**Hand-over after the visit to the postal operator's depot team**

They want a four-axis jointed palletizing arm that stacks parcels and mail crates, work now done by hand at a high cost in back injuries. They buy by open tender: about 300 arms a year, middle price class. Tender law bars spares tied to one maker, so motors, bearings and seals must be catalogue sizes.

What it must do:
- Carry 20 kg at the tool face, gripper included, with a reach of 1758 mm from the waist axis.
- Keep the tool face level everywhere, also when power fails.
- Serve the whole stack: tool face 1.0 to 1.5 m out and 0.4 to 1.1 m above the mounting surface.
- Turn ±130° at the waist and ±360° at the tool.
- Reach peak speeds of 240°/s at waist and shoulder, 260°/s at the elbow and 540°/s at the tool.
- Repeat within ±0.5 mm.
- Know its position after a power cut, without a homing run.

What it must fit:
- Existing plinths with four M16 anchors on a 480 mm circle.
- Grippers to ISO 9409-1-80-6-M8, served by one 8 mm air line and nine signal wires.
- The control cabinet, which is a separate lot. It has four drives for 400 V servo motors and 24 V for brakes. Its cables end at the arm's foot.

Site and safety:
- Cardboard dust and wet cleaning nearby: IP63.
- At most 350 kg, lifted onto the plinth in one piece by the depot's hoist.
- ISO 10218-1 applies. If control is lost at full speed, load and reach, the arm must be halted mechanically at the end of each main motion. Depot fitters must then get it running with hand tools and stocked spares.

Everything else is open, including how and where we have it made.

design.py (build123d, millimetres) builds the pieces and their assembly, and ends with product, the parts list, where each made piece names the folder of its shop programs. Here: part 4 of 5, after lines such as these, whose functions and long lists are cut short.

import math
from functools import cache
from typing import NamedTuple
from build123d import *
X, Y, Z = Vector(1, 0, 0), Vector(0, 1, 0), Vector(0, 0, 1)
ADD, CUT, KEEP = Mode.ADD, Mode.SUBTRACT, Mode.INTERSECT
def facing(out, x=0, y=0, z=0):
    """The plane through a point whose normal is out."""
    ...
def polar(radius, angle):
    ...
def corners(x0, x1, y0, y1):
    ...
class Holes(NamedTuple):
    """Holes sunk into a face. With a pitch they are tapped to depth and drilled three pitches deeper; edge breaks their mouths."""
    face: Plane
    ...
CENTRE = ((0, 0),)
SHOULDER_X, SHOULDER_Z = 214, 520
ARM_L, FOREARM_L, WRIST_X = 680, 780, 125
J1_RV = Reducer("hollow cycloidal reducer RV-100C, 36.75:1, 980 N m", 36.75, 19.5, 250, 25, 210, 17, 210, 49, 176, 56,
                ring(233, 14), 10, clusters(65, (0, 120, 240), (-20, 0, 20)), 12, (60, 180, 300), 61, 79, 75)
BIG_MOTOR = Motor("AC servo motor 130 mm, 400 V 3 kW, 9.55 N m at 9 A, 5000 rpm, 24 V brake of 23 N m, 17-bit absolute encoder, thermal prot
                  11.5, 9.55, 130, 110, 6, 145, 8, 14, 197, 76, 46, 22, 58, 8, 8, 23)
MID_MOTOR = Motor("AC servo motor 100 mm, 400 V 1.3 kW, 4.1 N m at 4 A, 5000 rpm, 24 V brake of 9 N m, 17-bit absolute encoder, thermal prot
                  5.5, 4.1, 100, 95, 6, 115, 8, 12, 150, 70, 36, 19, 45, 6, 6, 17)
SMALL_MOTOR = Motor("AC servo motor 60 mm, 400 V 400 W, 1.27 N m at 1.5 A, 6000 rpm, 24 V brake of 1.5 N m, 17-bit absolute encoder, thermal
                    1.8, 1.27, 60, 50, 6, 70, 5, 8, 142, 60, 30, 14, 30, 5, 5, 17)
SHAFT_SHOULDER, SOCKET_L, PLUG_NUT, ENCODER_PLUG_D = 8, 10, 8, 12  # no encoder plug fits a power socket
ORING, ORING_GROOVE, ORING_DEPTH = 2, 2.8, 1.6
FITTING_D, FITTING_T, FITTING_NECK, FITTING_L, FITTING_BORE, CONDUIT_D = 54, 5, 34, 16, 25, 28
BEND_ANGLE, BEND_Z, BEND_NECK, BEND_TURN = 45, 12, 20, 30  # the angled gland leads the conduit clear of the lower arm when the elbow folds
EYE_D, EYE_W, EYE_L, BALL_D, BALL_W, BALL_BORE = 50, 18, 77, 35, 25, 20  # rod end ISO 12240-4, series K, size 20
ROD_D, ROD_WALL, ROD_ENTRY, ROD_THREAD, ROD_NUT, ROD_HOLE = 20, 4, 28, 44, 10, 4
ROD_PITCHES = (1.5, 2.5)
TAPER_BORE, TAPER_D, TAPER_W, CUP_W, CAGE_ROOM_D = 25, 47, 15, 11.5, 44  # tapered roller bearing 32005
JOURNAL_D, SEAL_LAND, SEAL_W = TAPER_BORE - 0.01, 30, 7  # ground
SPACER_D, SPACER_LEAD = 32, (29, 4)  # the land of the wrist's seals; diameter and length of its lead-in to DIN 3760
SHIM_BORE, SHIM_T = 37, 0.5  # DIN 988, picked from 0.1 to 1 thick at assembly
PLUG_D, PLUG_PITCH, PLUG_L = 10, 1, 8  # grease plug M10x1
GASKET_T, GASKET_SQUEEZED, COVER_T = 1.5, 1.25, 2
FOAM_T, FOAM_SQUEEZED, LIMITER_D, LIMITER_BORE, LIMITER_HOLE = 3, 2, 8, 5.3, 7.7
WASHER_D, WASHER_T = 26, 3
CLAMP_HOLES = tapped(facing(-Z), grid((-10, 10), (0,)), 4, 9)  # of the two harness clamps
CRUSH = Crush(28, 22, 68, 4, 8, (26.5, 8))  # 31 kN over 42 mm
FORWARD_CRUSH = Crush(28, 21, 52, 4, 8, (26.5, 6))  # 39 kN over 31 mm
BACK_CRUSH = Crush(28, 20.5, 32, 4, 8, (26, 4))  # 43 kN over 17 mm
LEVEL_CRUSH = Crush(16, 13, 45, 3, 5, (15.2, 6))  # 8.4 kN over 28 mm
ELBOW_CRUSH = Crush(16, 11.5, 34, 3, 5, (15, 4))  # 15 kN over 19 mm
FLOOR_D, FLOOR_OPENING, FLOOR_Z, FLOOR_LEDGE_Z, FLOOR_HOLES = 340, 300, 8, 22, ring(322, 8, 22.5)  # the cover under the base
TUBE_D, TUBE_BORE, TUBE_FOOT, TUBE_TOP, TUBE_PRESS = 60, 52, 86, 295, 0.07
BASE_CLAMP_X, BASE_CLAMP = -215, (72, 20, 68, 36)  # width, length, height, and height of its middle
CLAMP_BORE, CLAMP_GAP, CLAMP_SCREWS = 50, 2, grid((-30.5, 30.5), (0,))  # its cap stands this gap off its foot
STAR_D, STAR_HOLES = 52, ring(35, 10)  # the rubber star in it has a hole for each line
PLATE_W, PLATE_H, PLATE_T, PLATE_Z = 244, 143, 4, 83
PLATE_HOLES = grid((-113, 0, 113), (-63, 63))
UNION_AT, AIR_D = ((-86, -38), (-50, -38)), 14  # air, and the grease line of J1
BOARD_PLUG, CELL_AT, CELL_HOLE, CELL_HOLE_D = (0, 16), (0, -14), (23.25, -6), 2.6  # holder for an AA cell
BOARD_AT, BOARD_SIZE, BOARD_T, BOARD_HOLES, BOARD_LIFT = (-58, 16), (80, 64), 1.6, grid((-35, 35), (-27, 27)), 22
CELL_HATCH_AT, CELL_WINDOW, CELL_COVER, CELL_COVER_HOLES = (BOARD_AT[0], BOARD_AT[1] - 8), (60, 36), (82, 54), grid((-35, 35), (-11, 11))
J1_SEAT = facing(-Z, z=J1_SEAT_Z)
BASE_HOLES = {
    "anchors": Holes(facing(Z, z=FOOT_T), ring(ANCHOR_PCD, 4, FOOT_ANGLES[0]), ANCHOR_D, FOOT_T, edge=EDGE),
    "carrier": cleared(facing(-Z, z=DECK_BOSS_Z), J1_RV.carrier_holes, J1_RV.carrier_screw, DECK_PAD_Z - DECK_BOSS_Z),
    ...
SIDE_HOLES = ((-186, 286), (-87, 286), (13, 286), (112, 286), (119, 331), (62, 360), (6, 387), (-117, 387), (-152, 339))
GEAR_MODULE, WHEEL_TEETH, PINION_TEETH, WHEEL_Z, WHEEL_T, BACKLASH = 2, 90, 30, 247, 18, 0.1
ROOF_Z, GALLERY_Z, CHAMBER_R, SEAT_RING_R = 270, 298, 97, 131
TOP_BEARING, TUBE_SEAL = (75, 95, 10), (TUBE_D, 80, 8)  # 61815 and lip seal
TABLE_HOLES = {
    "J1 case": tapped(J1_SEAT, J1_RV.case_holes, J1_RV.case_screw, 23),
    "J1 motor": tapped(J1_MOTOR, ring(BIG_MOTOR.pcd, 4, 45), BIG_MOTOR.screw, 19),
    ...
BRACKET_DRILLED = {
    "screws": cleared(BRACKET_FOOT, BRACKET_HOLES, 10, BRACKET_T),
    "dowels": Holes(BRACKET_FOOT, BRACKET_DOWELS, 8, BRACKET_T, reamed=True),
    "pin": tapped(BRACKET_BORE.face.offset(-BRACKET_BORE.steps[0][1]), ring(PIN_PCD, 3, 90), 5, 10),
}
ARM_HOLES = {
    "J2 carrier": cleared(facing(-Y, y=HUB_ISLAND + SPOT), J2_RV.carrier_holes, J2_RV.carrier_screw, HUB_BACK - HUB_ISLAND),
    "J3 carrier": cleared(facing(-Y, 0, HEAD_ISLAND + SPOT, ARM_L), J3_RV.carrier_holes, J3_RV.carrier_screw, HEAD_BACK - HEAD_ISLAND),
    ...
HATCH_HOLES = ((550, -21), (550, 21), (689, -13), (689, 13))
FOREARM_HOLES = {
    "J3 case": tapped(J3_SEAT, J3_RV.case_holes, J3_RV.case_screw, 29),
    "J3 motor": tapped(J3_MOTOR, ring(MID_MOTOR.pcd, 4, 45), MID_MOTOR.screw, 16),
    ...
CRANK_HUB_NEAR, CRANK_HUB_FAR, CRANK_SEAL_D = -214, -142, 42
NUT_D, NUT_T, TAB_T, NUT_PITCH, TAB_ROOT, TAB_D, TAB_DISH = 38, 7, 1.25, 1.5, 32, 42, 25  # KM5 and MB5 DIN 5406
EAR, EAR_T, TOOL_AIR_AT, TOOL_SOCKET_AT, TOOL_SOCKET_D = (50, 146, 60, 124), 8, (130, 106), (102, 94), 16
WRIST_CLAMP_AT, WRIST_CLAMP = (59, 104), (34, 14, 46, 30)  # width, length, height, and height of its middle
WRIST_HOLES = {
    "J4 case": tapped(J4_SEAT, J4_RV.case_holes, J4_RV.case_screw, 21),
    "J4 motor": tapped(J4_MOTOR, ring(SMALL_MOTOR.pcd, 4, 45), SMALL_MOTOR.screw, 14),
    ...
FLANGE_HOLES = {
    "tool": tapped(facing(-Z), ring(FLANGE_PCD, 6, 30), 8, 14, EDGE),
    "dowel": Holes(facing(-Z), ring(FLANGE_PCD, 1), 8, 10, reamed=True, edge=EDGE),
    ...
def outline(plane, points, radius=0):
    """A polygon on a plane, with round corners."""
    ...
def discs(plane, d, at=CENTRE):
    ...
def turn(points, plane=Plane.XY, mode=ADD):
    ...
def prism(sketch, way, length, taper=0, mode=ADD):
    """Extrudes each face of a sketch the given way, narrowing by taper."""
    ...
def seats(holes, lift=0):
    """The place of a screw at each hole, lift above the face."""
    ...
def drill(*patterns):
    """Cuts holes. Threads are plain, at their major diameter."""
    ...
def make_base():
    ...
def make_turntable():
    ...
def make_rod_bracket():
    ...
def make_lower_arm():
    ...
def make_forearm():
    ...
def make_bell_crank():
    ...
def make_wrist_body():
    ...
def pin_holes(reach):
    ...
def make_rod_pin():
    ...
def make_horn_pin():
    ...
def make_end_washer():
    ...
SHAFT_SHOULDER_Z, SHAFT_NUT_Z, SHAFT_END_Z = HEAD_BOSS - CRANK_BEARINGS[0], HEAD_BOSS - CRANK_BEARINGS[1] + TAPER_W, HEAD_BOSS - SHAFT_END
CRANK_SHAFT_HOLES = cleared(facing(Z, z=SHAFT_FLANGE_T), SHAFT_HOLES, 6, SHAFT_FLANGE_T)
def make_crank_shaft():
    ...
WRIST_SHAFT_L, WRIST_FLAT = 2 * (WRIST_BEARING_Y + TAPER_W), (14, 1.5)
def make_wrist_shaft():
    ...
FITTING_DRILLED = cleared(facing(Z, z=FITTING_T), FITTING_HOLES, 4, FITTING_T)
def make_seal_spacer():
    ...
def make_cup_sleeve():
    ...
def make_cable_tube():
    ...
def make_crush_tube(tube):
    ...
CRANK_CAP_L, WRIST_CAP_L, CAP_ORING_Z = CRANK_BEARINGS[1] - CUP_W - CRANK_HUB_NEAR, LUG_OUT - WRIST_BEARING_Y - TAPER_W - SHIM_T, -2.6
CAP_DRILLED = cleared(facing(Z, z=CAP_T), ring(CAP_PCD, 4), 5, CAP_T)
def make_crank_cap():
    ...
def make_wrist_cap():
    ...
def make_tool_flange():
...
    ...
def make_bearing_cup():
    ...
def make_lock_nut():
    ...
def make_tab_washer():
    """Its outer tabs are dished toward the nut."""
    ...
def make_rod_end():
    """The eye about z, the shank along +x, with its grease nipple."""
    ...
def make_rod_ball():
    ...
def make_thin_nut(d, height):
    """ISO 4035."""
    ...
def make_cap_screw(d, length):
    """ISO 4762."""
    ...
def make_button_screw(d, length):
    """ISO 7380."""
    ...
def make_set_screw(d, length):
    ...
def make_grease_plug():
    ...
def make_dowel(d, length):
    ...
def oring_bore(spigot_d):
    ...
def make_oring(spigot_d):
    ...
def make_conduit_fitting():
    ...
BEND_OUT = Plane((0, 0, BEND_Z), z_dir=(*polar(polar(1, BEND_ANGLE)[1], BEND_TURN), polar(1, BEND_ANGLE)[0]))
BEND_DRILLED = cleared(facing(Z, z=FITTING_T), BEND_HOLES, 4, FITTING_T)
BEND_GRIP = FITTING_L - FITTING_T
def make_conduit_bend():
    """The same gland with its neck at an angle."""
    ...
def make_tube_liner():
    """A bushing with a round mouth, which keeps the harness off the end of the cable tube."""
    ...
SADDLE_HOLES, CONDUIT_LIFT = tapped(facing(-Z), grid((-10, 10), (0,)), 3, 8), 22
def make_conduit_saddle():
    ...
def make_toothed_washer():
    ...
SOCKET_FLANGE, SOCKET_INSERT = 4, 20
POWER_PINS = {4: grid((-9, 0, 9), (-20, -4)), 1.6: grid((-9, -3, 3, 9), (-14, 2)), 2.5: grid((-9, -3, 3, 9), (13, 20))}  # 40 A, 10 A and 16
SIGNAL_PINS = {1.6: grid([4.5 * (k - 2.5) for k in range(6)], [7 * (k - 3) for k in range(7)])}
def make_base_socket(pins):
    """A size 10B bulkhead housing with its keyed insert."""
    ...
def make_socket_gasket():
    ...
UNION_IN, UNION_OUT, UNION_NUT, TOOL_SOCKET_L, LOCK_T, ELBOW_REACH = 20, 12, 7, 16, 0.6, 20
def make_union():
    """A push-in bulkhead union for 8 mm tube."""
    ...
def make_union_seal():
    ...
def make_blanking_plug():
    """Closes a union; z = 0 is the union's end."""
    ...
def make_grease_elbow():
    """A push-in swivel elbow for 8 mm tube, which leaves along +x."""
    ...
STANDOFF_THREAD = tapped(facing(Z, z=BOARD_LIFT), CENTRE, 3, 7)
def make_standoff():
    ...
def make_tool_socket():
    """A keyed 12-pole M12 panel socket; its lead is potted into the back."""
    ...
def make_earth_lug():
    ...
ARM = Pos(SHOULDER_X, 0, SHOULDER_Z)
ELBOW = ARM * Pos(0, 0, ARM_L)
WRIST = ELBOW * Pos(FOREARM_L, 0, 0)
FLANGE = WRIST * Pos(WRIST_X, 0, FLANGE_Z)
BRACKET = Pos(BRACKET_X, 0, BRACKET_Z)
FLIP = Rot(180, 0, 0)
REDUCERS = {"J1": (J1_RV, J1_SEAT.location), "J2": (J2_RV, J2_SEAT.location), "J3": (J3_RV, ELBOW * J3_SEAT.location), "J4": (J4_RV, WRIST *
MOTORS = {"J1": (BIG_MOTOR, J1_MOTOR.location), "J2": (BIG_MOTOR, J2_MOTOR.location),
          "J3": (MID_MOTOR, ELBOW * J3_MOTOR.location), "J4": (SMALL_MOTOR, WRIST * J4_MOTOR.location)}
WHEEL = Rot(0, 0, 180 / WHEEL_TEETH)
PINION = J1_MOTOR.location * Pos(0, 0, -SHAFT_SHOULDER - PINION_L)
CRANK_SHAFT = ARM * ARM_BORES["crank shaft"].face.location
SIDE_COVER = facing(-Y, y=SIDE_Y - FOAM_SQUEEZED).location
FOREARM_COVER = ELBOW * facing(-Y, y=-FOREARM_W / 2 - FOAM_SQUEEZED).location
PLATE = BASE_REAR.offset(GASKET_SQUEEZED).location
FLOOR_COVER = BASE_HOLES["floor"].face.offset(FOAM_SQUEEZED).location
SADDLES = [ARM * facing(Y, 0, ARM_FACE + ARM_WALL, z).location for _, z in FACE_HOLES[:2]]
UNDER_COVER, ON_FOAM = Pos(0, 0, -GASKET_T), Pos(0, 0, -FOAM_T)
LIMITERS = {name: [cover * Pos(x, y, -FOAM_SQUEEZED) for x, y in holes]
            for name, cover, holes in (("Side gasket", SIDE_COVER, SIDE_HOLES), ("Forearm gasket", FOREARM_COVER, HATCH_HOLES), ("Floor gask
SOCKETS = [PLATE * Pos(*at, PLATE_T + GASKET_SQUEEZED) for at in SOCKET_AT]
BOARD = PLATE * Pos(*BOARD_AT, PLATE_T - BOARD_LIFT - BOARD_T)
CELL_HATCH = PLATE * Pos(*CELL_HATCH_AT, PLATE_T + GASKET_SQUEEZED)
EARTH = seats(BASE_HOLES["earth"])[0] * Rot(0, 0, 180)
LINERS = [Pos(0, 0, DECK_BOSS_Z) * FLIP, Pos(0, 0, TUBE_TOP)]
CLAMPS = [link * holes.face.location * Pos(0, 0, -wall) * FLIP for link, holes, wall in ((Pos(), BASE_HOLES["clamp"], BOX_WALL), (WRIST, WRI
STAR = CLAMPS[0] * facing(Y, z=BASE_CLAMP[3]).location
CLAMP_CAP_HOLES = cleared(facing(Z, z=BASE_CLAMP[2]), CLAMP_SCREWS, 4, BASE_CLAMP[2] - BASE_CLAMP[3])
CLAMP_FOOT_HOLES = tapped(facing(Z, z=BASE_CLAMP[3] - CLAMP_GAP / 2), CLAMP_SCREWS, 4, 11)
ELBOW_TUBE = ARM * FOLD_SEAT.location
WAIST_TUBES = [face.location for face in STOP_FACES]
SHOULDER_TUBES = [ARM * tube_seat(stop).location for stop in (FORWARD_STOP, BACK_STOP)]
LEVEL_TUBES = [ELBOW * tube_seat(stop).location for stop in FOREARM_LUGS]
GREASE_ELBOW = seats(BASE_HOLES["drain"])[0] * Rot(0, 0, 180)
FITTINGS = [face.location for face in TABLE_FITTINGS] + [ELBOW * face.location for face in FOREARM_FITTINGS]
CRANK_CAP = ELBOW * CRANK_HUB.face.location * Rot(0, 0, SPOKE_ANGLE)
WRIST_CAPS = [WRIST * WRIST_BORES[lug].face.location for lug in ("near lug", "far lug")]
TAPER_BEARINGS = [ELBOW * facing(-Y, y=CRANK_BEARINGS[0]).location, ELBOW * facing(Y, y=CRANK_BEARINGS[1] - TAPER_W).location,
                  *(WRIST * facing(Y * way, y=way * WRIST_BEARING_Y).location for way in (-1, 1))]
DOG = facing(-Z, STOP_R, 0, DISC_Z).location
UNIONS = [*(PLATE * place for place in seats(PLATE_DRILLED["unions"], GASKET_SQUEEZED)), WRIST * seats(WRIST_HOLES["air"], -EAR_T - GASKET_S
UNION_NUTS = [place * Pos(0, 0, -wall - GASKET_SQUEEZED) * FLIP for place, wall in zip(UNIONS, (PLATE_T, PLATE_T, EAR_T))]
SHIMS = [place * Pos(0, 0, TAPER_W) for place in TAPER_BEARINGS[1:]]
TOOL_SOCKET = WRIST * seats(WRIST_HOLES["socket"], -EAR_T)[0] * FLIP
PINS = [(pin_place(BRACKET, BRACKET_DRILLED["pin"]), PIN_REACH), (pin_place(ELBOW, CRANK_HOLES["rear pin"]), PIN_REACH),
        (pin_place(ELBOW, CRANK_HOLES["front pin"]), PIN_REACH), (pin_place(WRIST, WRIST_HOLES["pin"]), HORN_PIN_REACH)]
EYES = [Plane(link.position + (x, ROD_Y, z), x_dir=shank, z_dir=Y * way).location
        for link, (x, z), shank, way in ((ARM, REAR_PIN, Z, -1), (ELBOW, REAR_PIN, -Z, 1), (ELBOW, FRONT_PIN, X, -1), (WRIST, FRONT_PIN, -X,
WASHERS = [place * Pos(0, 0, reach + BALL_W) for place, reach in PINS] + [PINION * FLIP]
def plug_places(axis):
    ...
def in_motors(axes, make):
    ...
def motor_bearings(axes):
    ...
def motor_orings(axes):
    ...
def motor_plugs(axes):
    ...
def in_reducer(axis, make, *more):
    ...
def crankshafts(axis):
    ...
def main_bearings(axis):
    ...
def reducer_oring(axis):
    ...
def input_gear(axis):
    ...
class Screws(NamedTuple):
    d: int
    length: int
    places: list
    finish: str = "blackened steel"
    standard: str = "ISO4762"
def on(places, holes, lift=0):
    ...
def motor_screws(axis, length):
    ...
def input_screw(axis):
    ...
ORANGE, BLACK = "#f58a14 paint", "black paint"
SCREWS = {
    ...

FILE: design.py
    "J4 motor screw": motor_screws("J4", 20),
    "J2 input screw": input_screw("J2"),
    "J3 input screw": input_screw("J3"),
    "J4 input screw": input_screw("J4"),
    "Centre gear screw": Screws(6, 25, on([WHEEL * Pos(0, 0, WHEEL_Z)], WHEEL_DRILLED), standard="ISO7380"),
    "Stop screw": Screws(CRUSH.screw, 16, [place * Pos(0, 0, CRUSH.floor) for place in WAIST_TUBES + SHOULDER_TUBES]),
    "Level stop screw": Screws(LEVEL_CRUSH.screw, 16, [place * Pos(0, 0, LEVEL_CRUSH.floor) for place in LEVEL_TUBES]),
    "Elbow stop screw": Screws(ELBOW_CRUSH.screw, 16, [ELBOW_TUBE * Pos(0, 0, ELBOW_CRUSH.floor)]),
    "Dog screw": Screws(10, 30, on([DOG], DOG_DRILLED["screws"])),
    "Bracket screw": Screws(10, 30, on([BRACKET], BRACKET_DRILLED["screws"])),
    "Crank shaft screw": Screws(6, 20, on([CRANK_SHAFT], CRANK_SHAFT_HOLES), ORANGE),
    "Pin screw": Screws(5, 12, [seat for place, reach in PINS for seat in on([place], pin_holes(reach)["flange"])], ORANGE),
    "End screw": Screws(8, 16, [place * Pos(0, 0, WASHER_T) for place in WASHERS], ORANGE),
    "Crank cap screw": Screws(5, 12, on([CRANK_CAP], CAP_DRILLED), "zinc steel"),
    "Wrist cap screw": Screws(5, 12, on(WRIST_CAPS, CAP_DRILLED)),
    "Fitting screw": Screws(4, 12, [seat for k, place in enumerate(FITTINGS) for seat in on([place], BEND_DRILLED if k == 3 else FITTING_DRILLED)]),
    "Side cover screw": Screws(5, 12, [SIDE_COVER * Pos(x, y, COVER_T) for x, y in SIDE_HOLES], standard="ISO7380"),
    "Forearm cover screw": Screws(4, 12, [FOREARM_COVER * Pos(x, y, COVER_T) for x, y in HATCH_HOLES], standard="ISO7380"),
    "Floor screw": Screws(5, 10, [FLOOR_COVER * Pos(x, y, COVER_T) for x, y in FLOOR_HOLES], standard="ISO7380"),
    "Saddle screw": Screws(3, 16, on([ARM], ARM_HOLES["saddles"]), standard="ISO7380"),
    "Plate screw": Screws(5, 12, [PLATE * Pos(x, y, PLATE_T) for x, y in PLATE_HOLES], standard="ISO7380"),
    "Socket screw": Screws(4, 10, on([PLATE], PLATE_DRILLED["sockets"], GASKET_SQUEEZED + SOCKET_FLANGE), "zinc steel"),
    "Cell cover screw": Screws(4, 8, [CELL_HATCH * Pos(x, y, COVER_T) for x, y in CELL_COVER_HOLES], standard="ISO7380"),
    "Clamp screw": Screws(4, 16, seats(BASE_HOLES["clamp"]) + on([WRIST], WRIST_HOLES["clamp"]), standard="ISO7380"),
    "Clamp cap screw": Screws(4, 40, on(CLAMPS[:1], CLAMP_CAP_HOLES), "zinc steel"),
    "Board screw": Screws(3, 6, [BOARD * Pos(x, y) * FLIP for x, y in BOARD_HOLES], "zinc steel"),
    "Earth screw": Screws(5, 10, [EARTH * Pos(0, 0, 1 + LOCK_T)], "zinc steel"),
}
GREASE_PLUGS = (seats(TABLE_HOLES["J1 filler"]) + seats(TABLE_HOLES["J2 filler"]) + on([ARM], ARM_HOLES["drain"])
                + on([ELBOW], FOREARM_HOLES["plugs"]) + on([WRIST], WRIST_HOLES["filler"]) + on([ARM], ARM_HOLES["J3 drain"]) + on([FLANGE], FLANGE_HOLES["drain"]))
SET_SCREW_L = 20


def screws(name):
    d, length, places, _, standard = SCREWS[name]
    return [place * (make_cap_screw if standard == "ISO4762" else make_button_screw)(d, length) for place in places]


# ================================================================ harness
def bent(body, points, radius):
    """Points and directions along straights that are joined by bends."""
    points = [Vector(p) for p in points]
    ways = [(b - a).normalized() for a, b in zip(points, points[1:])]
    nodes = [(body, points[0], ways[0])]
    for corner, before, after in zip(points[1:], ways, ways[1:]):
        run = radius * math.tan(math.radians(before.get_angle(after)) / 2)
        nodes += [(body, corner - before * run, before), (body, corner + after * run, after)]
    return nodes + [(body, points[-1], ways[-1])]


def node(body, point, way):
    return [(body, Vector(point), Vector(way).normalized())]


def beside(nodes, shift):
    """The path of one cable of a bundle, which starts shifted from the bundle's middle and doesn't twist."""
    out, shift, last = [], Vector(shift), nodes[0][2]
    for body, point, way in nodes:
        if last.cross(way).length > 1e-6:
            shift = shift.rotate(Axis((0, 0, 0), last.cross(way)), last.get_angle(way))
        out.append((body, point + shift, way))
        last = way
    return out


def point_on(place, *local):
    return (place * Pos(*local)).position


def way_of(place, local=Z):
    return point_on(place, *local) - place.position


def into_plug(body, axis, which):
    place = plug_places(axis)[which]
    return node(body, point_on(place, *plug_outlet(plug_sizes(MOTORS[axis][0])[which])), -way_of(place, X))


def from_socket(which, x, y):
    return node("base", point_on(SOCKETS[which], x, y, -SOCKET_INSERT), X)


def through_star(hole):
    """The fixed end of the waist's twist; from here to the sockets the lines lie still."""
    middle = STAR.position + (0, *STAR_HOLES[hole])
    return node("base", middle - X * BASE_CLAMP[1] / 2, X) + node("base", middle + X * BASE_CLAMP[1] / 2, X)


def riser(x, y):
    """Along the floor of the base and up the centre tube. From the cable star to the turntable's glands the lines lie loose
    and greased, 0.65 m or more, and all that length takes the waist's twist: 200 degrees a metre, in torsion cable rated for 360."""
    return bent("base", [(-100, y, 36 - 0.6 * x), (x, y, 36 - 0.6 * x), (x, y, TUBE_FOOT)], 36)[1:-1] + node("turntable", (x, y, TUBE_TOP), Z)


def cable(d, finish, *stretches):
    return {"d": d, "finish": finish, "through": [[body, [round(v, 2) for v in point], [round(v, 4) for v in way]] for stretch in stretches for body, point, way in stretch]}


J1_PLUG = into_plug("turntable", "J1", 0)[0][1]
CONDUIT_END = facing(Y, J1_PLUG.X, 24, J1_PLUG.Z).location


@cache
def harness():
    mouth = [point_on(place, 0, 0, FITTING_T) for place in FITTINGS]
    neck = [point_on(place, 0, 0, FITTING_L + 2) for place in FITTINGS]
    out = [way_of(place) for place in FITTINGS]
    x, z = ELBOW.position.X, ELBOW.position.Z
    low, high = (point_on(place, 0, 0, CONDUIT_LIFT) for place in SADDLES)
    # The conduit slides in its guides. A bow over the hub and a loose turn inside the arm hold the slack for full reach.
    slack = [node("lower arm", low + (high - low) * share + offset, way)[0]
             for share, offset, way in ((0.28, (36, 16, 0), (0, 0.22, 1)), (0.5, (0, 34, 0), (-0.7, 0, 1)), (0.72, (-36, 16, 0), (0, -0.22, 1)))]
    bend = FITTINGS[3] * BEND_OUT.location
    conduit = (node("turntable", neck[0], out[0]) + node("turntable", (x - 32, -197, SHOULDER_Z - 14), (0.5, 0, 1)) + node("lower arm", low - Z * 24, Z) + node("lower arm", low + Z * 8, Z)
               + slack + node("lower arm", high - Z * 8, Z) + node("lower arm", high + Z * 24, Z)
               + node("lower arm", (x + 82, -156, z - 17), (0.8, -0.55, 0.1)) + node("forearm", (x + 250, -152, z + 6), (0.25, 1, 0))
               + node("forearm", point_on(bend, 0, 0, BEND_NECK), -way_of(bend)))
    gripped = node("forearm", point_on(bend, 0, 0, BEND_NECK - BEND_GRIP), -way_of(bend))
    trunk = (riser(0, -12) + bent("turntable", [(0, -12, GALLERY_Z), (0, -12, GALLERY_Z + 50), mouth[0] - out[0] * 60, mouth[0]], 37)[1:-1] + conduit
             + node("forearm", point_on(bend, 0, 0, BEND_Z + 2), -way_of(bend)) + node("forearm", FITTINGS[3].position + Y * 2, Y))
    pivot, clamp = WRIST.position, point_on(CLAMPS[1], 0, 0, WRIST_CLAMP[3])
    inward = (bent("forearm", [neck[3], (neck[3].X, 0, z), (neck[5].X, 0, z), (neck[5].X, 112, z), (neck[5].X + 90, 112, z)], 32)[1:]
              + node("forearm", pivot + (-62, 122, 6), (1, 0.1, 0.15)) + node("wrist", clamp - X * WRIST_CLAMP[1] / 2, X) + node("wrist", clamp + X * WRIST_CLAMP[1] / 2, X))
    across = node("forearm", neck[4], Y)
    arc = bent("turntable", [neck[1], neck[1] + out[1] * (J1_PLUG.Z - neck[1].Z), CONDUIT_END.position], 46)
    to_j1 = riser(-11, 10) + bent("turntable", [(-11, 10, GALLERY_Z), (-11, 10, GALLERY_Z + 52), mouth[1] - out[1] * 80, mouth[1]], 38)[1:-1] + arc
    to_j2 = riser(11, 10) + bent("turntable", [(11, 10, GALLERY_Z), (11, 10, neck[2].Z + 2), (neck[2].X, 12, neck[2].Z), neck[2]], 38)[1:]

    def strand(more, d, angle):
        return beside(trunk + more, (0, *polar(11 - d / 2, angle)))

    tool, air = point_on(TOOL_SOCKET, 0, 0, -EAR_T - 4), point_on(UNIONS[2], 0, 0, -UNION_IN)
    return [
        cable(CONDUIT_D, "black plastic", node("turntable", mouth[0], out[0]), conduit, gripped),
        cable(CONDUIT_D, "black plastic", node("turntable", mouth[1], out[1]), arc),
        cable(11, "black rubber", from_socket(0, -6, -14), through_star(2), beside(to_j1, (0, -3, 0)), into_plug("turntable", "J1", 0)),
        cable(6, "black rubber", from_socket(1, -8, -18), through_star(1), beside(to_j1, (0, 6, 0)), into_plug("turntable", "J1", 1)),
        cable(11, "black rubber", from_socket(0, 7, 0), through_star(8), beside(to_j2, (0, -3, 0)), into_plug("turntable", "J2", 0)),
        cable(6, "black rubber", from_socket(1, 8, -18), through_star(9), beside(to_j2, (0, 6, 0)), into_plug("turntable", "J2", 1)),
        cable(9, "black rubber", from_socket(0, -6, 12), through_star(0), strand(across, 9, 0), into_plug("forearm", "J3", 0)),
        cable(6, "black rubber", from_socket(1, -8, -6), through_star(3), strand(across, 6, 66), into_plug("forearm", "J3", 1)),
        cable(7, "black rubber", from_socket(0, 7, 21), through_star(6), strand(inward, 7, 240), into_plug("wrist", "J4", 0)),
        cable(6, "black rubber", from_socket(1, 8, -6), through_star(5), strand(inward, 6, 186),
              node("wrist", pivot + (96, 84, 88), (-0.1, -0.45, 1)), into_plug("wrist", "J4", 1)),
        cable(6, "black rubber", from_socket(1, -8, 6), through_star(7), strand(inward, 6, 294), node("wrist", tool, -Z)),
        cable(8, "black plastic", node("base", point_on(UNIONS[0], 0, 0, -UNION_IN), X), through_star(4), strand(inward, 8, 126),
              node("wrist", air + (-24, 0, 24), X), node("wrist", air, -Z)),
        cable(8, "white plastic", node("base", point_on(UNIONS[1], 0, 0, -UNION_IN), X), node("base", (-322, -46, 88), (0.6, 0, -1)), node("base", (-240, -53, 60), X),
              node("base", point_on(GREASE_ELBOW, ELBOW_REACH, 0, ELBOW_REACH), X)),
        cable(5, "grey plastic", node("base", point_on(BOARD, *BOARD_PLUG, -10), X), node("base", point_on(PLATE, -22, 28, -62), Y), [(b, p, -w) for b, p, w in from_socket(1, 0, 20)]),
        cable(4, "#7fae1e plastic", node("base", point_on(EARTH, 14, 0, LOCK_T + 2.5), -X), node("base", (BASE_CLAMP_X, 48, 82), (-1, 0.3, 0.1)), [(b, p, -w) for b, p, w in from_socket(0, 8, -24)]),
    ]


GLANDS = {"J2 gland insert": 3, "J3 gland insert": 5, "Wrist gland insert": 6}  # the fittings that bare cables leave by


def cable_holes(plane, reach):
    """The sections of the cables that run square through a plane, near its origin."""
    with BuildSketch() as holes:
        for line in harness():
            points = [plane.to_local_coords(Vector(point)) for _, point, way in line["through"] if Vector(way).cross(plane.z_dir).length < 0.05]
            for point in [point for point in points if point.length < reach and line["d"] < CONDUIT_D][:1]:
                with Locations((point.X, point.Y)):
                    Circle(line["d"] / 2)
    return holes.sketch


def make_gland_insert(k):
    """A rubber plug for the neck of a fitting, with a hole for each of its cables."""
    with BuildPart() as insert:
        with BuildSketch():
            Circle(CONDUIT_D / 2 + 1)
            add(cable_holes(Plane(FITTINGS[k - 1]).offset(FITTING_T), 2 * FITTING_L), mode=CUT)
        extrude(amount=FITTING_L - FITTING_T - 1)
    return insert.part


def make_conduit_end():
    """A rubber cap that seals the J1 conduit round its two cables."""
    with BuildPart() as cap:
        turn([(0, 0), (CONDUIT_D, 0), (CONDUIT_D, -BEND_GRIP), (FITTING_NECK, -BEND_GRIP), (FITTING_NECK, 3), (FITTING_NECK - 4, 5), (0, 5)])
        extrude(cable_holes(Plane(CONDUIT_END), FITTING_L), FITTING_L, both=True, mode=CUT)
    return cap.part


def clamp_block(size, holes):
    """The lines run along y, through holes about its middle."""
    width, length, height, middle = size
    with BuildPart() as clamp:
        prism(outline(facing(-Y, y=length / 2), corners(-width / 2, width / 2, 0, height), 3), -Y, length)
        extrude(facing(Y, z=middle) * holes, length, both=True, mode=CUT)
        drill(CLAMP_HOLES)
    return clamp.part


def make_wrist_clamp():
    """Split and lined with rubber; it grips each cable."""
    return clamp_block(WRIST_CLAMP, cable_holes(Plane(CLAMPS[1] * facing(Y, z=WRIST_CLAMP[3]).location), WRIST_CLAMP[0] / 2))


def clamp_half(way, holes):
    with BuildPart() as half:
        add(clamp_block(BASE_CLAMP, discs(Plane.XY, CLAMP_BORE)))
        split(bisect_by=facing(Z * way, z=BASE_CLAMP[3] + way * CLAMP_GAP / 2))
        drill(holes)
    return half.part


def make_base_clamp():
    return clamp_half(-1, CLAMP_FOOT_HOLES)


def make_base_clamp_cap():
    return clamp_half(1, CLAMP_CAP_HOLES)


def make_cable_star():
    """Each line lies in a slit hole of its own size. The clamp takes a tenth off the rubber's section, which closes the holes on the lines."""
    with BuildPart() as star:
        with BuildSketch():
            Circle(STAR_D / 2)
            add(cable_holes(Plane(STAR), STAR_D / 2), mode=CUT)
        extrude(amount=BASE_CLAMP[1] / 2, both=True)
    return star.part


def gland(name):
    return FITTINGS[GLANDS[name] - 1] * Pos(0, 0, FITTING_T) * make_gland_insert(GLANDS[name])


if __name__ == "__main__":
    BIG, MID, SMALL = ("J1", "J2"), ("J3",), ("J4",)
    rod_pin, end_washer, rod_end, rod_ball, rod_nut = make_rod_pin(), make_end_washer(), make_rod_end(), make_rod_ball(), make_thin_nut(ROD_D, ROD_NUT)
    cone, cup, fitting, grease_plug = make_bearing_cone(), make_bearing_cup(), make_conduit_fitting(), make_grease_plug()
    limiter = annulus(LIMITER_BORE, LIMITER_D, 0, FOAM_SQUEEZED)
    assembly = Compound(children=[
        Pos() * make_base(),  # Base-1
        Pos() * make_turntable(),  # Turntable-1
        ARM * make_lower_arm(),  # Lower arm-1
        ELBOW * make_forearm(),  # Forearm-1
        WRIST * make_wrist_body(),  # Wrist body-1
        FLANGE * make_tool_flange(),  # Tool flange-1
        BRACKET * make_rod_bracket(),  # Rod bracket-1
        ELBOW * make_bell_crank(),  # Bell crank-1
        EYES[0] * Pos(EYE_L - ROD_ENTRY, 0, 0) * make_rear_rod(),  # Rear rod-1
        EYES[2] * Pos(EYE_L - ROD_ENTRY, 0, 0) * make_upper_rod(),  # Upper rod-1
        *[place * rod_end for place in EYES[::2]],  # Fine rod end
        *[place * rod_ball for place in EYES[::2]],  # Fine rod end ball
        *[place * facing(X, EYE_L).location * rod_nut for place in EYES[::2]],  # Fine rod nut
        *[place * rod_end for place in EYES[1::2]],  # Coarse rod end
        *[place * rod_ball for place in EYES[1::2]],  # Coarse rod end ball
        *[place * facing(X, EYE_L).location * rod_nut for place in EYES[1::2]],  # Coarse rod nut
        *[place * rod_pin for place, _ in PINS[:3]],  # Rod pin
        PINS[3][0] * make_horn_pin(),  # Horn pin-1
        *[place * end_washer for place in WASHERS],  # End washer
        CRANK_SHAFT * make_crank_shaft(),  # Crank shaft-1
        CRANK_SHAFT * Pos(0, 0, SHAFT_NUT_Z) * make_tab_washer(),  # Tab washer-1
        CRANK_SHAFT * Pos(0, 0, SHAFT_NUT_Z + TAB_T + NUT_T) * FLIP * make_lock_nut(),  # Lock nut-1
        CRANK_SHAFT * Pos(0, 0, SHAFT_SHOULDER_Z + TAPER_W) * make_cup_sleeve(),  # Cup sleeve-1
        ELBOW * facing(Y, y=CRANK_HUB_FAR - SEAL_W).location * lip_seal(SEAL_LAND, CRANK_SEAL_D, SEAL_W),  # Crank seal-1
        CRANK_CAP * make_crank_cap(),  # Crank cap-1
        *[place * cone for place in TAPER_BEARINGS],  # Bearing cone
        *[place * cup for place in TAPER_BEARINGS],  # Bearing cup
        *[place * annulus(SHIM_BORE, TAPER_D - 0.1, 0, SHIM_T) for place in SHIMS],  # Shim
        WRIST * Plane((0, -WRIST_SHAFT_L / 2, 0), x_dir=-Z, z_dir=Y).location * make_wrist_shaft(),  # Wrist shaft-1
        WRIST * facing(-Z, z=WRIST_FLAT[1] - TAPER_BORE / 2 - SET_SCREW_L).location * make_set_screw(8, SET_SCREW_L),  # Set screw-1
        *[place * FLIP * make_seal_spacer() for place in TAPER_BEARINGS[2:]],  # Seal spacer
        *[place * FLIP * Pos(0, 0, 2) * lip_seal(SPACER_D, TAPER_D, SEAL_W) for place in TAPER_BEARINGS[2:]],  # Wrist seal
        *[place * make_wrist_cap() for place in WRIST_CAPS],  # Wrist cap
        *[place * Pos(0, 0, CAP_ORING_Z) * make_oring(TAPER_D) for place in [CRANK_CAP, *WRIST_CAPS]],  # Cap O-ring
        Pos(0, 0, TUBE_FOOT) * make_cable_tube(),  # Cable tube-1
        Pos(0, 0, ROOF_Z + TOP_BEARING[2] + 2) * lip_seal(*TUBE_SEAL),  # Tube seal-1
        WHEEL * Pos(0, 0, WHEEL_Z) * make_centre_gear(),  # Centre gear-1
        PINION * make_motor_pinion(),  # Motor pinion-1

        Pos(0, 0, ROOF_Z) * make_top_inner_ring(),  # Top bearing inner ring-1
        Pos(0, 0, ROOF_Z) * make_top_outer_ring(),  # Top bearing outer ring-1
        in_reducer("J1", make_reducer_case),  # J1 reducer case-1
        in_reducer("J1", make_reducer_carrier),  # J1 reducer carrier-1
        in_reducer("J1", make_cycloid_disc, -1),  # J1 first disc-1
        in_reducer("J1", make_cycloid_disc, 1),  # J1 second disc-1
        *crankshafts("J1"),  # J1 crankshaft
        *main_bearings("J1"),  # J1 main bearing
        in_reducer("J1", make_reducer_seal),  # J1 output seal-1
        WHEEL * make_hollow_input(),  # J1 input gear-1
        J1_SEAT.location * make_input_bearing(),  # J1 input bearing-1
        reducer_oring("J1"),  # J1 O-ring-1
        in_reducer("J2", make_reducer_case),  # J2 reducer case-1
        in_reducer("J2", make_reducer_carrier),  # J2 reducer carrier-1
        in_reducer("J2", make_cycloid_disc, -1),  # J2 first disc-1
        in_reducer("J2", make_cycloid_disc, 1),  # J2 second disc-1
        *crankshafts("J2"),  # J2 crankshaft
        *main_bearings("J2"),  # J2 main bearing
        in_reducer("J2", make_reducer_seal),  # J2 output seal-1
        input_gear("J2"),  # J2 input gear-1
        reducer_oring("J2"),  # J2 O-ring-1
        in_reducer("J3", make_reducer_case),  # J3 reducer case-1
        in_reducer("J3", make_reducer_carrier),  # J3 reducer carrier-1
        in_reducer("J3", make_cycloid_disc, -1),  # J3 first disc-1
        in_reducer("J3", make_cycloid_disc, 1),  # J3 second disc-1
        *crankshafts("J3"),  # J3 crankshaft
        *main_bearings("J3"),  # J3 main bearing
        in_reducer("J3", make_reducer_seal),  # J3 output seal-1
        input_gear("J3"),  # J3 input gear-1
        reducer_oring("J3"),  # J3 O-ring-1
        in_reducer("J4", make_reducer_case),  # J4 reducer case-1
        in_reducer("J4", make_reducer_carrier),  # J4 reducer carrier-1
        in_reducer("J4", make_cycloid_disc, -1),  # J4 first disc-1
        in_reducer("J4", make_cycloid_disc, 1),  # J4 second disc-1
        *crankshafts("J4"),  # J4 crankshaft
        *main_bearings("J4"),  # J4 main bearing
        in_reducer("J4", make_reducer_seal),  # J4 output seal-1
        input_gear("J4"),  # J4 input gear-1
        reducer_oring("J4"),  # J4 O-ring-1
        *in_motors(BIG, make_motor_frame),  # Motor 130 frame
        *in_motors(BIG, make_motor_stator),  # Motor 130 stator
        *in_motors(BIG, make_motor_rotor),  # Motor 130 rotor
        *in_motors(BIG, make_motor_brake),  # Motor 130 brake
        *in_motors(BIG, make_motor_encoder),  # Motor 130 encoder
        *in_motors(BIG, make_motor_seal),  # Motor 130 shaft seal
        *motor_bearings(BIG),  # Motor 130 bearing
        *motor_orings(BIG),  # Motor 130 O-ring
        *motor_plugs(BIG),  # Motor 130 plug
        *in_motors(MID, make_motor_frame),  # Motor 100 frame
        *in_motors(MID, make_motor_stator),  # Motor 100 stator
        *in_motors(MID, make_motor_rotor),  # Motor 100 rotor
        *in_motors(MID, make_motor_brake),  # Motor 100 brake
        *in_motors(MID, make_motor_encoder),  # Motor 100 encoder
        *in_motors(MID, make_motor_seal),  # Motor 100 shaft seal
        *motor_bearings(MID),  # Motor 100 bearing
        *motor_orings(MID),  # Motor 100 O-ring
        *motor_plugs(MID),  # Motor 100 plug
        *in_motors(SMALL, make_motor_frame),  # Motor 60 frame
        *in_motors(SMALL, make_motor_stator),  # Motor 60 stator
        *in_motors(SMALL, make_motor_rotor),  # Motor 60 rotor
        *in_motors(SMALL, make_motor_brake),  # Motor 60 brake
        *in_motors(SMALL, make_motor_encoder),  # Motor 60 encoder
        *in_motors(SMALL, make_motor_seal),  # Motor 60 shaft seal
        *motor_bearings(SMALL),  # Motor 60 bearing
        *motor_orings(SMALL),  # Motor 60 O-ring
        *motor_plugs(SMALL),  # Motor 60 plug
        *[plug_places(axis)[1] * make_motor_plug(ENCODER_PLUG_D) for axis in MOTORS],  # Encoder plug
        *[place * make_crush_tube(CRUSH) for place in WAIST_TUBES],  # Crush tube
        SHOULDER_TUBES[0] * make_crush_tube(FORWARD_CRUSH),  # Forward crush tube-1
        SHOULDER_TUBES[1] * make_crush_tube(BACK_CRUSH),  # Back crush tube-1
        *[place * make_crush_tube(LEVEL_CRUSH) for place in LEVEL_TUBES],  # Level crush tube
        ELBOW_TUBE * make_crush_tube(ELBOW_CRUSH),  # Elbow crush tube-1
        DOG * make_stop_dog(),  # Stop dog-1
        *[place * make_dowel(8, 20) for place in seats(TABLE_HOLES["dowels"], -10)],  # Dowel
        *[place * fitting for place in FITTINGS[:3] + FITTINGS[4:]],  # Conduit fitting
        FITTINGS[3] * make_conduit_bend(),  # Conduit bend-1
        CONDUIT_END * make_conduit_end(),  # Conduit end cap-1
        *[place * make_tube_liner() for place in LINERS],  # Tube liner
        CLAMPS[0] * make_base_clamp(),  # Base clamp-1
        CLAMPS[0] * make_base_clamp_cap(),  # Base clamp cap-1
        STAR * make_cable_star(),  # Cable star-1
        CLAMPS[1] * make_wrist_clamp(),  # Wrist clamp-1
        gland("J2 gland insert"),  # J2 gland insert-1
        gland("J3 gland insert"),  # J3 gland insert-1
        gland("Wrist gland insert"),  # Wrist gland insert-1
        SIDE_COVER * make_side_cover(),  # Side cover-1
        SIDE_COVER * ON_FOAM * make_side_gasket(),  # Side gasket-1
        FOREARM_COVER * make_forearm_cover(),  # Forearm cover-1
        FOREARM_COVER * ON_FOAM * make_forearm_gasket(),  # Forearm gasket-1
        FLOOR_COVER * make_floor_cover(),  # Floor cover-1
        FLOOR_COVER * ON_FOAM * make_floor_gasket(),  # Floor gasket-1
        *[place * limiter for places in LIMITERS.values() for place in places],  # Gasket ring
        *[place * make_conduit_saddle() for place in SADDLES],  # Conduit saddle
        PLATE * make_connector_plate(),  # Connector plate-1
        PLATE * UNDER_COVER * make_plate_gasket(),  # Plate gasket-1
        SOCKETS[0] * make_base_socket(POWER_PINS),  # Power socket-1
        SOCKETS[1] * make_base_socket(SIGNAL_PINS),  # Signal socket-1
        *[place * UNDER_COVER * make_socket_gasket() for place in SOCKETS],  # Socket gasket
        *[place * make_union() for place in UNIONS],  # Union
        *[place * make_union_seal() for place in UNIONS],  # Union seal
        *[place * make_thin_nut(AIR_D, UNION_NUT) for place in UNION_NUTS],  # Union nut
        UNIONS[1] * Pos(0, 0, UNION_OUT) * make_blanking_plug(),  # Blanking plug-1
        GREASE_ELBOW * make_grease_elbow(),  # Grease elbow-1
        TOOL_SOCKET * make_tool_socket(),  # Tool socket-1
        EARTH * Pos(0, 0, LOCK_T) * make_earth_lug(),  # Earth lug-1
        EARTH * make_toothed_washer(),  # Toothed washer-1
        *[place * FLIP * make_standoff() for place in on([PLATE], PLATE_DRILLED["standoffs"])],  # Standoff
        BOARD * make_battery_board(),  # Battery board-1
        CELL_HATCH * make_cell_cover(),  # Cell cover-1
        CELL_HATCH * UNDER_COVER * make_cell_gasket(),  # Cell gasket-1
        *[place * grease_plug for place in GREASE_PLUGS],  # Grease plug
        *screws("J1 case screw"),  # J1 case screw
        *screws("J2 case screw"),  # J2 case screw
        *screws("J3 case screw"),  # J3 case screw
        *screws("J4 case screw"),  # J4 case screw
        *screws("J1 carrier screw"),  # J1 carrier screw
        *screws("J2 carrier screw"),  # J2 carrier screw
        *screws("J3 carrier screw"),  # J3 carrier screw
        *screws("J4 carrier screw"),  # J4 carrier screw
        *screws("J1 motor screw"),  # J1 motor screw
        *screws("J2 motor screw"),  # J2 motor screw
        *screws("J3 motor screw"),  # J3 motor screw
        *screws("J4 motor screw"),  # J4 motor screw
        *screws("J2 input screw"),  # J2 input screw
        *screws("J3 input screw"),  # J3 input screw
        *screws("J4 input screw"),  # J4 input screw
        *screws("Centre gear screw"),  # Centre gear screw
        *screws("Stop screw"),  # Stop screw
        *screws("Level stop screw"),  # Level stop screw
        *screws("Elbow stop screw"),  # Elbow stop screw
        *screws("Dog screw"),  # Dog screw
        *screws("Bracket screw"),  # Bracket screw
        *screws("Crank shaft screw"),  # Crank shaft screw
        *screws("Pin screw"),  # Pin screw
        *screws("End screw"),  # End screw
        *screws("Crank cap screw"),  # Crank cap screw
        *screws("Wrist cap screw"),  # Wrist cap screw
        *screws("Fitting screw"),  # Fitting screw
        *screws("Side cover screw"),  # Side cover screw
        *screws("Forearm cover screw"),  # Forearm cover screw
        *screws("Floor screw"),  # Floor screw
        *screws("Saddle screw"),  # Saddle screw
        *screws("Plate screw"),  # Plate screw
        *screws("Socket screw"),  # Socket screw
        *screws("Cell cover screw"),  # Cell cover screw
        *screws("Clamp screw"),  # Clamp screw
        *screws("Clamp cap screw"),  # Clamp cap screw
        *screws("Board screw"),  # Board screw
        *screws("Earth screw"),  # Earth screw
    ])

    # ------------------------------------------------------------ pieces
    def made(name, material, finish, **more):
        return {name: {"folder": name.lower().replace(" ", "_"), "material": material, "finish": finish, **more}}

    def threads(*patterns, male=False):
        return [{"male": male, "d": holes.d, "pitch": holes.pitch, "from": list(place.position), "to": list(point_on(place, 0, 0, -holes.depth))}
                for holes in patterns for place in seats(holes)]

    def thread(face, d, pitch, length, male=False):
        return threads(Holes(face, CENTRE, d, length, pitch), male=male)

    def unit(bought, kg, parts):
        """The parts of one bought unit, which share its mass by volume: name, shape, copies, finish, material, threads."""
        whole = sum(shape.volume * count for _, shape, count, *_ in parts)
        return {name: {"bought": bought, "finish": finish, "material": material, "grams": round(1000 * kg * shape.volume / whole), **({"threads": tapped_holes} if tapped_holes else {})}
                for name, shape, _, finish, material, tapped_holes in parts}

    def reducer_pieces(axis):
        rv, steel = REDUCERS[axis][0], "bearing steel 100Cr6"
        sun = (make_hollow_input(), threads(HOLLOW_HOLES)) if rv is J1_RV else (make_input_gear(rv, MOTORS[axis][0]), [])
        return unit(rv.name, rv.kg, [
            (f"{axis} reducer case", make_reducer_case(rv), 1, "steel" if rv is J1_RV else ORANGE, "ductile iron", []),
            (f"{axis} reducer carrier", make_reducer_carrier(rv), 1, "steel", "alloy steel 42CrMo4", threads(rv_carrier_holes(rv))),
            (f"{axis} first disc", make_cycloid_disc(rv, -1), 1, "blackened steel", steel, []),
            (f"{axis} second disc", make_cycloid_disc(rv, 1), 1, "blackened steel", steel, []),
            (f"{axis} crankshaft", make_crankshaft(rv), len(rv.cranks), "steel", steel, []),
            (f"{axis} main bearing", make_main_bearing(rv), 2, "chrome", steel, []),
            (f"{axis} output seal", make_reducer_seal(rv), 1, "black rubber", "rubber NBR", []),
            (f"{axis} input gear", sun[0], 1, "steel", "case-hardening steel 16MnCr5", sun[1]),
            *([("J1 input bearing", make_input_bearing(), 1, "chrome", steel, [])] if rv is J1_RV else []),
        ]) | {f"{axis} O-ring": {"bought": f"ORING {oring_bore(rv.spigot_d)}x{ORING}", "material": "rubber NBR"}}

    def plug(d, kind):
        return {"bought": f"keyed angle plug M{d}, {kind}, IP67", "finish": BLACK, "material": "zinc", "grams": round(0.0045 * make_motor_plug(d).volume),
                "threads": thread(Plane.XY, d, 1, PLUG_NUT)}

    def motor_pieces(motor):
        name = f"Motor {motor.frame}"
        sockets = [entry for socket, d in zip(motor_sockets(motor), plug_sizes(motor)) for entry in thread(socket, d, 1, PLUG_NUT, male=True)]
        return unit(motor.name, motor.kg, [
            (f"{name} frame", make_motor_frame(motor), 1, BLACK, "aluminium A380", sockets),
            (f"{name} stator", make_motor_stator(motor), 1, "copper", "electrical steel M270-35A", []),
            (f"{name} rotor", make_motor_rotor(motor), 1, "steel", "steel C45", threads(shaft_end(motor))),
            (f"{name} brake", make_motor_brake(motor), 1, "zinc steel", "mild steel S235", []),
            (f"{name} encoder", make_motor_encoder(motor), 1, "green plastic", "PBT-GF30", []),
            (f"{name} shaft seal", make_motor_seal(motor), 1, "black rubber", "rubber NBR", []),
            (f"{name} bearing", make_motor_bearing(motor), 2, "chrome", "bearing steel 100Cr6", []),
        ]) | {f"{name} O-ring": {"bought": f"ORING {oring_bore(motor.spigot_d)}x{ORING}", "material": "rubber NBR"},
              f"{name} plug": plug(motor.plug_d, f"power and brake, 5 poles and PE, 630 V {30 if motor is BIG_MOTOR else 14} A")}

    def lip(shaft_d, outer_d, width):
        return {"bought": f"lip seal DIN 3760 {shaft_d}x{outer_d}x{width}", "finish": "black rubber", "material": "rubber NBR", "grams": round(outer_d * width / 25)}

    def rod_threads(centres):
        return [entry for end, pitch in zip((facing(-X), facing(X, rod_length(centres))), ROD_PITCHES) for entry in thread(end, ROD_D, pitch, ROD_THREAD, male=True)]

    def rod_end_pieces(kind, pitch):
        bought = f"rod end ISO 12240-4 K 20, M{ROD_D}x{pitch}"
        return {f"{kind} rod end": {"bought": bought, "finish": ORANGE, "material": "steel C45", "grams": 300, "threads": thread(facing(X, EYE_L), ROD_D, pitch, ROD_ENTRY + 9)},
                f"{kind} rod end ball": {"bought": bought, "finish": ORANGE, "material": "bearing steel 100Cr6", "grams": 95},
                f"{kind} rod nut": {"bought": f"ISO4035 M{ROD_D}x{pitch}", "finish": ORANGE}}

    def socket(insert):
        return {"bought": f"heavy-duty bulkhead connector size 10B, keyed, {insert}, IP65", "finish": "dark grey paint", "material": "aluminium A380", "grams": 190}

    IRON, DUCTILE, CAST_ALU, ALLOY, GEAR_STEEL = "cast iron", "ductile iron", "aluminium A356", "alloy steel 42CrMo4", "case-hardening steel 16MnCr5"
    TAPER, TOP = "tapered roller bearing 32005, 25x47x15", "ball bearing 61815 C3, 75x95x10"
    pieces = {
        **made("Base", IRON, BLACK),
        **made("Turntable", DUCTILE, ORANGE),
        **made("Lower arm", DUCTILE, ORANGE),
        # Forearm and wrist stay as cast instead of T6: the horn is sized for 85 MPa, and the reducers' screws go 3 diameters into them
        **made("Forearm", CAST_ALU, ORANGE),
        **made("Wrist body", CAST_ALU, ORANGE),
        **made("Bell crank", DUCTILE, ORANGE),
        **made("Rod bracket", DUCTILE, BLACK),
        **made("Tool flange", "steel C45", "blackened steel"),
        **made("Rear rod", "structural steel S355", ORANGE, threads=rod_threads(ARM_L)),
        **made("Upper rod", "structural steel S355", ORANGE, threads=rod_threads(FOREARM_L)),
        **made("Rod pin", ALLOY, ORANGE),
        **made("Horn pin", ALLOY, ORANGE),
        **made("End washer", "steel C45", ORANGE),
        **made("Crank shaft", ALLOY, ORANGE, threads=thread(facing(Z, z=SHAFT_END_Z), TAPER_BORE, NUT_PITCH, SHAFT_END_Z - SHAFT_NUT_Z, male=True)),
        **made("Wrist shaft", ALLOY, "steel"),
        **made("Cup sleeve", "steel C45", "steel"),
        **made("Seal spacer", "steel C45", "steel"),
        **made("Crank cap", "aluminium 6061-T6", BLACK),
        **made("Wrist cap", "aluminium 6061-T6", BLACK),
        **made("Cable tube", "steel C45", "steel"),
        **made("Centre gear", GEAR_STEEL, "steel"),
        **made("Motor pinion", GEAR_STEEL, "steel"),
        **made("Crush tube", "aluminium 6063-T6", BLACK),
        **made("Forward crush tube", "aluminium 6063-T6", BLACK),
        **made("Back crush tube", "aluminium 6063-T6", BLACK),
        **made("Level crush tube", "aluminium 6063-T6", BLACK),
        **made("Elbow crush tube", "aluminium 6063-T6", BLACK),
        **made("Stop dog", "steel C45", "blackened steel"),
        **made("Side cover", "steel DC01", BLACK),
        **made("Forearm cover", "steel DC01", BLACK),
        **made("Floor cover", "steel DC01", BLACK),
        **made("Floor gasket", "foam", "black rubber"),
        **made("Connector plate", "steel DC01", BLACK),
        **made("Side gasket", "foam", "black rubber"),
        **made("Forearm gasket", "foam", "black rubber"),
        **made("Plate gasket", "rubber NBR", "black rubber"),
        **made("Cell cover", "steel DC01", BLACK),
        **made("Cell gasket", "rubber NBR", "black rubber"),
        **made("Battery board", "FR4", "green plastic"),
        **reducer_pieces("J1"), **reducer_pieces("J2"), **reducer_pieces("J3"), **reducer_pieces("J4"),
        **motor_pieces(BIG_MOTOR), **motor_pieces(MID_MOTOR), **motor_pieces(SMALL_MOTOR),
        **rod_end_pieces("Fine", ROD_PITCHES[0]), **rod_end_pieces("Coarse", ROD_PITCHES[1]),
        "Encoder plug": plug(ENCODER_PLUG_D, "signals, 8 poles, shielded, 30 V 2 A"),
        "Shim": {"bought": f"shim ring DIN 988 {SHIM_BORE}x{TAPER_D}x{SHIM_T}", "finish": "steel", "material": "steel DC01", "grams": 2.6},
        "Bearing cone": {"bought": TAPER, "finish": "chrome", "material": "bearing steel 100Cr6", "grams": 70},
        "Bearing cup": {"bought": TAPER, "finish": "steel", "material": "bearing steel 100Cr6", "grams": 45},
        "Top bearing inner ring": {"bought": TOP, "finish": "chrome", "material": "bearing steel 100Cr6", "grams": 50},
        "Top bearing outer ring": {"bought": TOP, "finish": "chrome", "material": "bearing steel 100Cr6", "grams": 100},
        "Lock nut": {"bought": "slotted lock nut KM5, M25x1.5", "finish": "steel", "material": "steel C45", "grams": 28, "threads": thread(facing(Z, z=NUT_T), TAPER_BORE, NUT_PITCH, NUT_T)},
        "Tab washer": {"bought": "tab washer DIN 5406 MB5", "finish": "steel", "material": "steel DC01", "grams": 6},
        "Crank seal": lip(SEAL_LAND, CRANK_SEAL_D, SEAL_W),
        "Wrist seal": lip(SPACER_D, TAPER_D, SEAL_W),
        "Tube seal": lip(*TUBE_SEAL),
        "Cap O-ring": {"bought": f"ORING {oring_bore(TAPER_D)}x{ORING}", "material": "rubber NBR"},
        "Set screw": {"bought": f"ISO4026 M8x{SET_SCREW_L}"},
        "Dowel": {"bought": "ISO2338 8x20"},
        "Standoff": {"bought": f"blind self-clinching standoff M3x{BOARD_LIFT}", "finish": "zinc steel", "material": "cold-heading steel C10C", "grams": 1, "threads": threads(STANDOFF_THREAD)},
        "Grease plug": {"bought": "screw plug M10x1 with captive NBR seal", "finish": ORANGE, "material": "steel C45", "grams": 7, "threads": thread(Plane.XY, PLUG_D, PLUG_PITCH, PLUG_L, male=True)},
        "Power socket": socket("modular, 22 poles and PE: 6 of 830 V 40 A, 8 of 400 V 16 A, 8 of 830 V 10 A"),
        "Signal socket": socket("42 poles and PE, 250 V 10 A"),
        "Gasket ring": {"bought": f"spacer ring {LIMITER_BORE}x{LIMITER_D}x{FOAM_SQUEEZED}", "finish": "zinc steel", "material": "free-cutting steel 11SMnPb30", "grams": 0.4},
        "Socket gasket": {"bought": "flat gasket for a size 10B bulkhead housing", "finish": "black rubber", "material": "rubber NBR", "grams": 3},
        "Union seal": {"bought": f"flat sealing ring {AIR_D}x{AIR_D + 4}x{GASKET_T}", "finish": "black rubber", "material": "rubber NBR", "grams": 0.2},
        "Union nut": {"bought": f"ISO4035 M{AIR_D}x1", "finish": "nickel"},
        "Blanking plug": {"bought": "push-in blanking plug 8 mm", "finish": "black plastic", "material": "acetal (POM)", "grams": 2},
        "Grease elbow": {"bought": "push-in swivel elbow for 8 mm tube, M10x1 with seal", "finish": "nickel", "material": "brass CW617N", "grams": 25,
                         "threads": thread(Plane.XY, PLUG_D, PLUG_PITCH, PLUG_L, male=True)},
        "Union": {"bought": "push-in bulkhead union for 8 mm tube, M14x1, 10 bar", "finish": "nickel", "material": "brass CW617N", "grams": 24,
                  "threads": thread(Plane.XY, AIR_D, 1, UNION_IN, male=True)},
        "Tool socket": {"bought": "M12 panel socket, 12 poles, 30 V 1.5 A, with potted lead, IP67 on both sides", "finish": "nickel", "material": "brass CW617N", "grams": 20,
                        "threads": thread(Plane.XY, TOOL_SOCKET_D, 1.5, EAR_T + 4, male=True)},
        "Conduit fitting": {"bought": "flanged conduit gland NW23 with face seal and cord grip, IP66", "finish": "black plastic", "material": "PA6", "grams": 14},
        "Conduit bend": {"bought": "flanged 45 degree conduit gland NW23 with face seal and cord grip, IP66", "finish": "black plastic", "material": "PA6", "grams": 19},
        "Conduit end cap": {"bought": "slit conduit end seal NW23 for two cables, IP66", "finish": "black rubber", "material": "rubber NBR", "grams": 8},
        "Tube liner": {"bought": f"push-in cable bushing for a {TUBE_BORE} bore", "finish": "black plastic", "material": "PA6", "grams": 9},
        "Base clamp": {"bought": f"block clamp for {CLAMP_BORE} mm, lower half with four M4 inserts", "finish": "black plastic", "material": "PA6", "grams": 36,
                       "threads": threads(CLAMP_HOLES, CLAMP_FOOT_HOLES)},
        "Base clamp cap": {"bought": f"block clamp for {CLAMP_BORE} mm, upper half", "finish": "black plastic", "material": "PA6", "grams": 28},
        "Cable star": {"bought": f"slit cable star {STAR_D} mm, strain relief for ten lines of 6 to 11 mm", "finish": "black rubber", "material": "rubber NBR", "grams": 40},
        "Wrist clamp": {"bought": "split strain relief clamp, rubber lined, for four lines, with two M4 inserts", "finish": "black plastic", "material": "PA6", "grams": 24,
                        "threads": threads(CLAMP_HOLES)},
        **{name: {"bought": "slit multi-hole sealing insert NW23", "finish": "black rubber", "material": "rubber NBR", "grams": 6} for name in GLANDS},
        "Conduit saddle": {"bought": "sliding conduit holder NW23 with two M3 inserts", "finish": "black plastic", "material": "PA6", "grams": 16, "threads": threads(SADDLE_HOLES)},
        "Toothed washer": {"bought": "toothed lock washer DIN 6797 A5.3", "finish": "zinc steel", "material": "spring steel", "grams": 0.2},
        "Earth lug": {"bought": "ring terminal M5, 2.5 mm2", "finish": "tin", "material": "copper", "grams": 2},
        **{name: {"bought": f"{kind.standard} M{kind.d}x{kind.length}", "finish": kind.finish} for name, kind in SCREWS.items()},
    }

    # ------------------------------------------------------------ bodies and joins
    def some(name, *numbers):
        return [f"{name}-{k}" for k in numbers]

    def every(*names):
        return [f"{name}-{k + 1}" for name in names for k in range(len(SCREWS[name].places))]

    def first(*names):
        return [f"{name}-1" for name in names]

    def case_side(axis):
        return first(f"{axis} reducer case", f"{axis} output seal") + some(f"{axis} main bearing", 1, 2)

    def carrier_side(axis):
        return (first(f"{axis} reducer carrier", f"{axis} first disc", f"{axis} second disc") + some(f"{axis} crankshaft", *range(1, len(REDUCERS[axis][0].cranks) + 1))
                + first("J1 input bearing") * (axis == "J1"))

    def of_motor(axis, *parts):
        name, k = f"Motor {MOTORS[axis][0].frame}", 2 if axis == "J2" else 1
        return [copy for part in parts for copy in some(f"{name} {part}", *((2 * k - 1, 2 * k) if part == "bearing" else (k,)))]

    def motor_side(axis):
        return of_motor(axis, "frame", "stator", "brake", "encoder", "shaft seal", "bearing")

    def plugs(axis):
        return of_motor(axis, "plug") + [f"Encoder plug-{axis[1]}"]

    def drive_side(axis):
        """All of a drive that is fixed to the link that carries its motor."""
        return case_side(axis) + motor_side(axis) + of_motor(axis, "O-ring") + plugs(axis) + first(f"{axis} O-ring") + every(f"{axis} case screw", f"{axis} motor screw")

    def rotor(axis):
        return of_motor(axis, "rotor") + first(f"{axis} input gear", f"{axis} input screw")

    def triple(name, k):
        return some(name, 3 * k - 2, 3 * k - 1, 3 * k)

    def at_eye(k, *names):
        return [f"{'Fine' if k % 2 else 'Coarse'} rod {name}-{(k + 1) // 2}" for name in names]

    def pin(k):
        return [("Rod pin-1", "Rod pin-2", "Rod pin-3", "Horn pin-1")[k - 1], *at_eye(k, "end ball"), f"End washer-{k}", f"End screw-{k}", *triple("Pin screw", k)]

    def gland_body(k):
        return "Conduit bend-1" if k == 4 else f"Conduit fitting-{k - (k > 4)}"

    def fittings(*numbers):
        return [copy for k in numbers for copy in [gland_body(k), *triple("Fitting screw", k), *first(*(name for name in GLANDS if GLANDS[name] == k))]]

    def rings(gasket):
        owners = [name for name, places in LIMITERS.items() for _ in places]
        return [f"Gasket ring-{k}" for k, name in enumerate(owners, 1) if name == gasket]

    bodies = {
        "base": first("Base", "Cable tube") + carrier_side("J1"),
        "turntable": first("Turntable", "Rod bracket", "Stop dog", "Side cover", "Side gasket", "Tube seal", "Top bearing outer ring", "Conduit end cap") + drive_side("J1") + drive_side("J2")
        + every("Dog screw", "Bracket screw", "Side cover screw") + some("Dowel", 1, 2) + some("Grease plug", 1, 2) + pin(1) + fittings(1, 2, 3) + rings("Side gasket"),
        "J1 centre gear": first("Centre gear", "J1 input gear", "Top bearing inner ring") + every("Centre gear screw"),
        "J1 rotor": of_motor("J1", "rotor") + ["Motor pinion-1", "End washer-5", "End screw-5"],
        "lower arm": first("Lower arm", "Crank shaft", "Tab washer", "Lock nut") + carrier_side("J2") + carrier_side("J3") + some("Bearing cone", 1, 2)
        + every("J2 carrier screw", "J3 carrier screw", "Crank shaft screw", "Saddle screw") + some("Conduit saddle", 1, 2) + some("Grease plug", 3, 8)
        + first("Elbow crush tube", "Elbow stop screw", "Forward crush tube", "Back crush tube") + some("Stop screw", 3, 4),
        "J2 rotor": rotor("J2"),
        "forearm": first("Forearm", "Forearm cover", "Forearm gasket", "Wrist shaft", "Set screw") + drive_side("J3") + some("Bearing cone", 3, 4) + some("Seal spacer", 1, 2)
        + every("Forearm cover screw") + some("Grease plug", 4, 5) + some("Level crush tube", 1, 2) + every("Level stop screw") + fittings(4, 5, 6) + rings("Forearm gasket"),
        "J3 rotor": rotor("J3"),
        "bell crank": first("Bell crank", "Crank cap", "Crank seal", "Cup sleeve", "Cap O-ring", "Shim") + some("Bearing cup", 1, 2) + every("Crank cap screw") + pin(2) + pin(3),
        "rear rod": ["Rear rod-1"] + at_eye(1, "end", "nut") + at_eye(2, "end", "nut"),
        "upper rod": ["Upper rod-1"] + at_eye(3, "end", "nut") + at_eye(4, "end", "nut"),
        "wrist": ["Wrist body-1", "Tool socket-1", "Union-3", "Union seal-3", "Union nut-3"] + drive_side("J4") + some("Bearing cup", 3, 4) + some("Wrist seal", 1, 2) + some("Wrist cap", 1, 2)
        + some("Grease plug", 6, 7) + some("Shim", 2, 3) + some("Cap O-ring", 2, 3) + every("Wrist cap screw") + ["Wrist clamp-1"] + some("Clamp screw", 3, 4) + pin(4),
        "J4 rotor": rotor("J4"),
        "flange": ["Tool flange-1", "Grease plug-9"] + carrier_side("J4") + every("J4 carrier screw"),
    }
    joins = [[copy, into, "press"] for into, copies in {
        "Base-1": ["Cable tube-1", "Tube liner-1"],
        "Cable tube-1": ["Tube liner-2"],
        "Turntable-1": ["Tube seal-1", *some("Dowel", 1, 2)],
        "J1 input gear-1": ["Top bearing inner ring-1"],
        "Bell crank-1": ["Crank seal-1"],
        "Wrist body-1": some("Wrist seal", 1, 2),
        "Connector plate-1": some("Standoff", 1, 2, 3, 4),
        "Union-2": ["Blanking plug-1"],
        **{gland_body(k): first(name) for name, k in GLANDS.items()},
    }.items() for copy in copies] + [["Cable star-1", half, "clamp"] for half in first("Base clamp", "Base clamp cap")]

    # ------------------------------------------------------------ joints and drives
    def hinge(name, on_body, moves, place, axis, **more):
        return {"name": name, "type": "hinge", "on": on_body, "moves": moves, "at": list(place.position), "axis": list(axis), **more}

    def middle(axis):
        rv, place = REDUCERS[axis]
        return place * Pos(0, 0, rv.flange_t)

    J1_STAGE, EFFICIENCY = WHEEL_TEETH / PINION_TEETH, 0.85
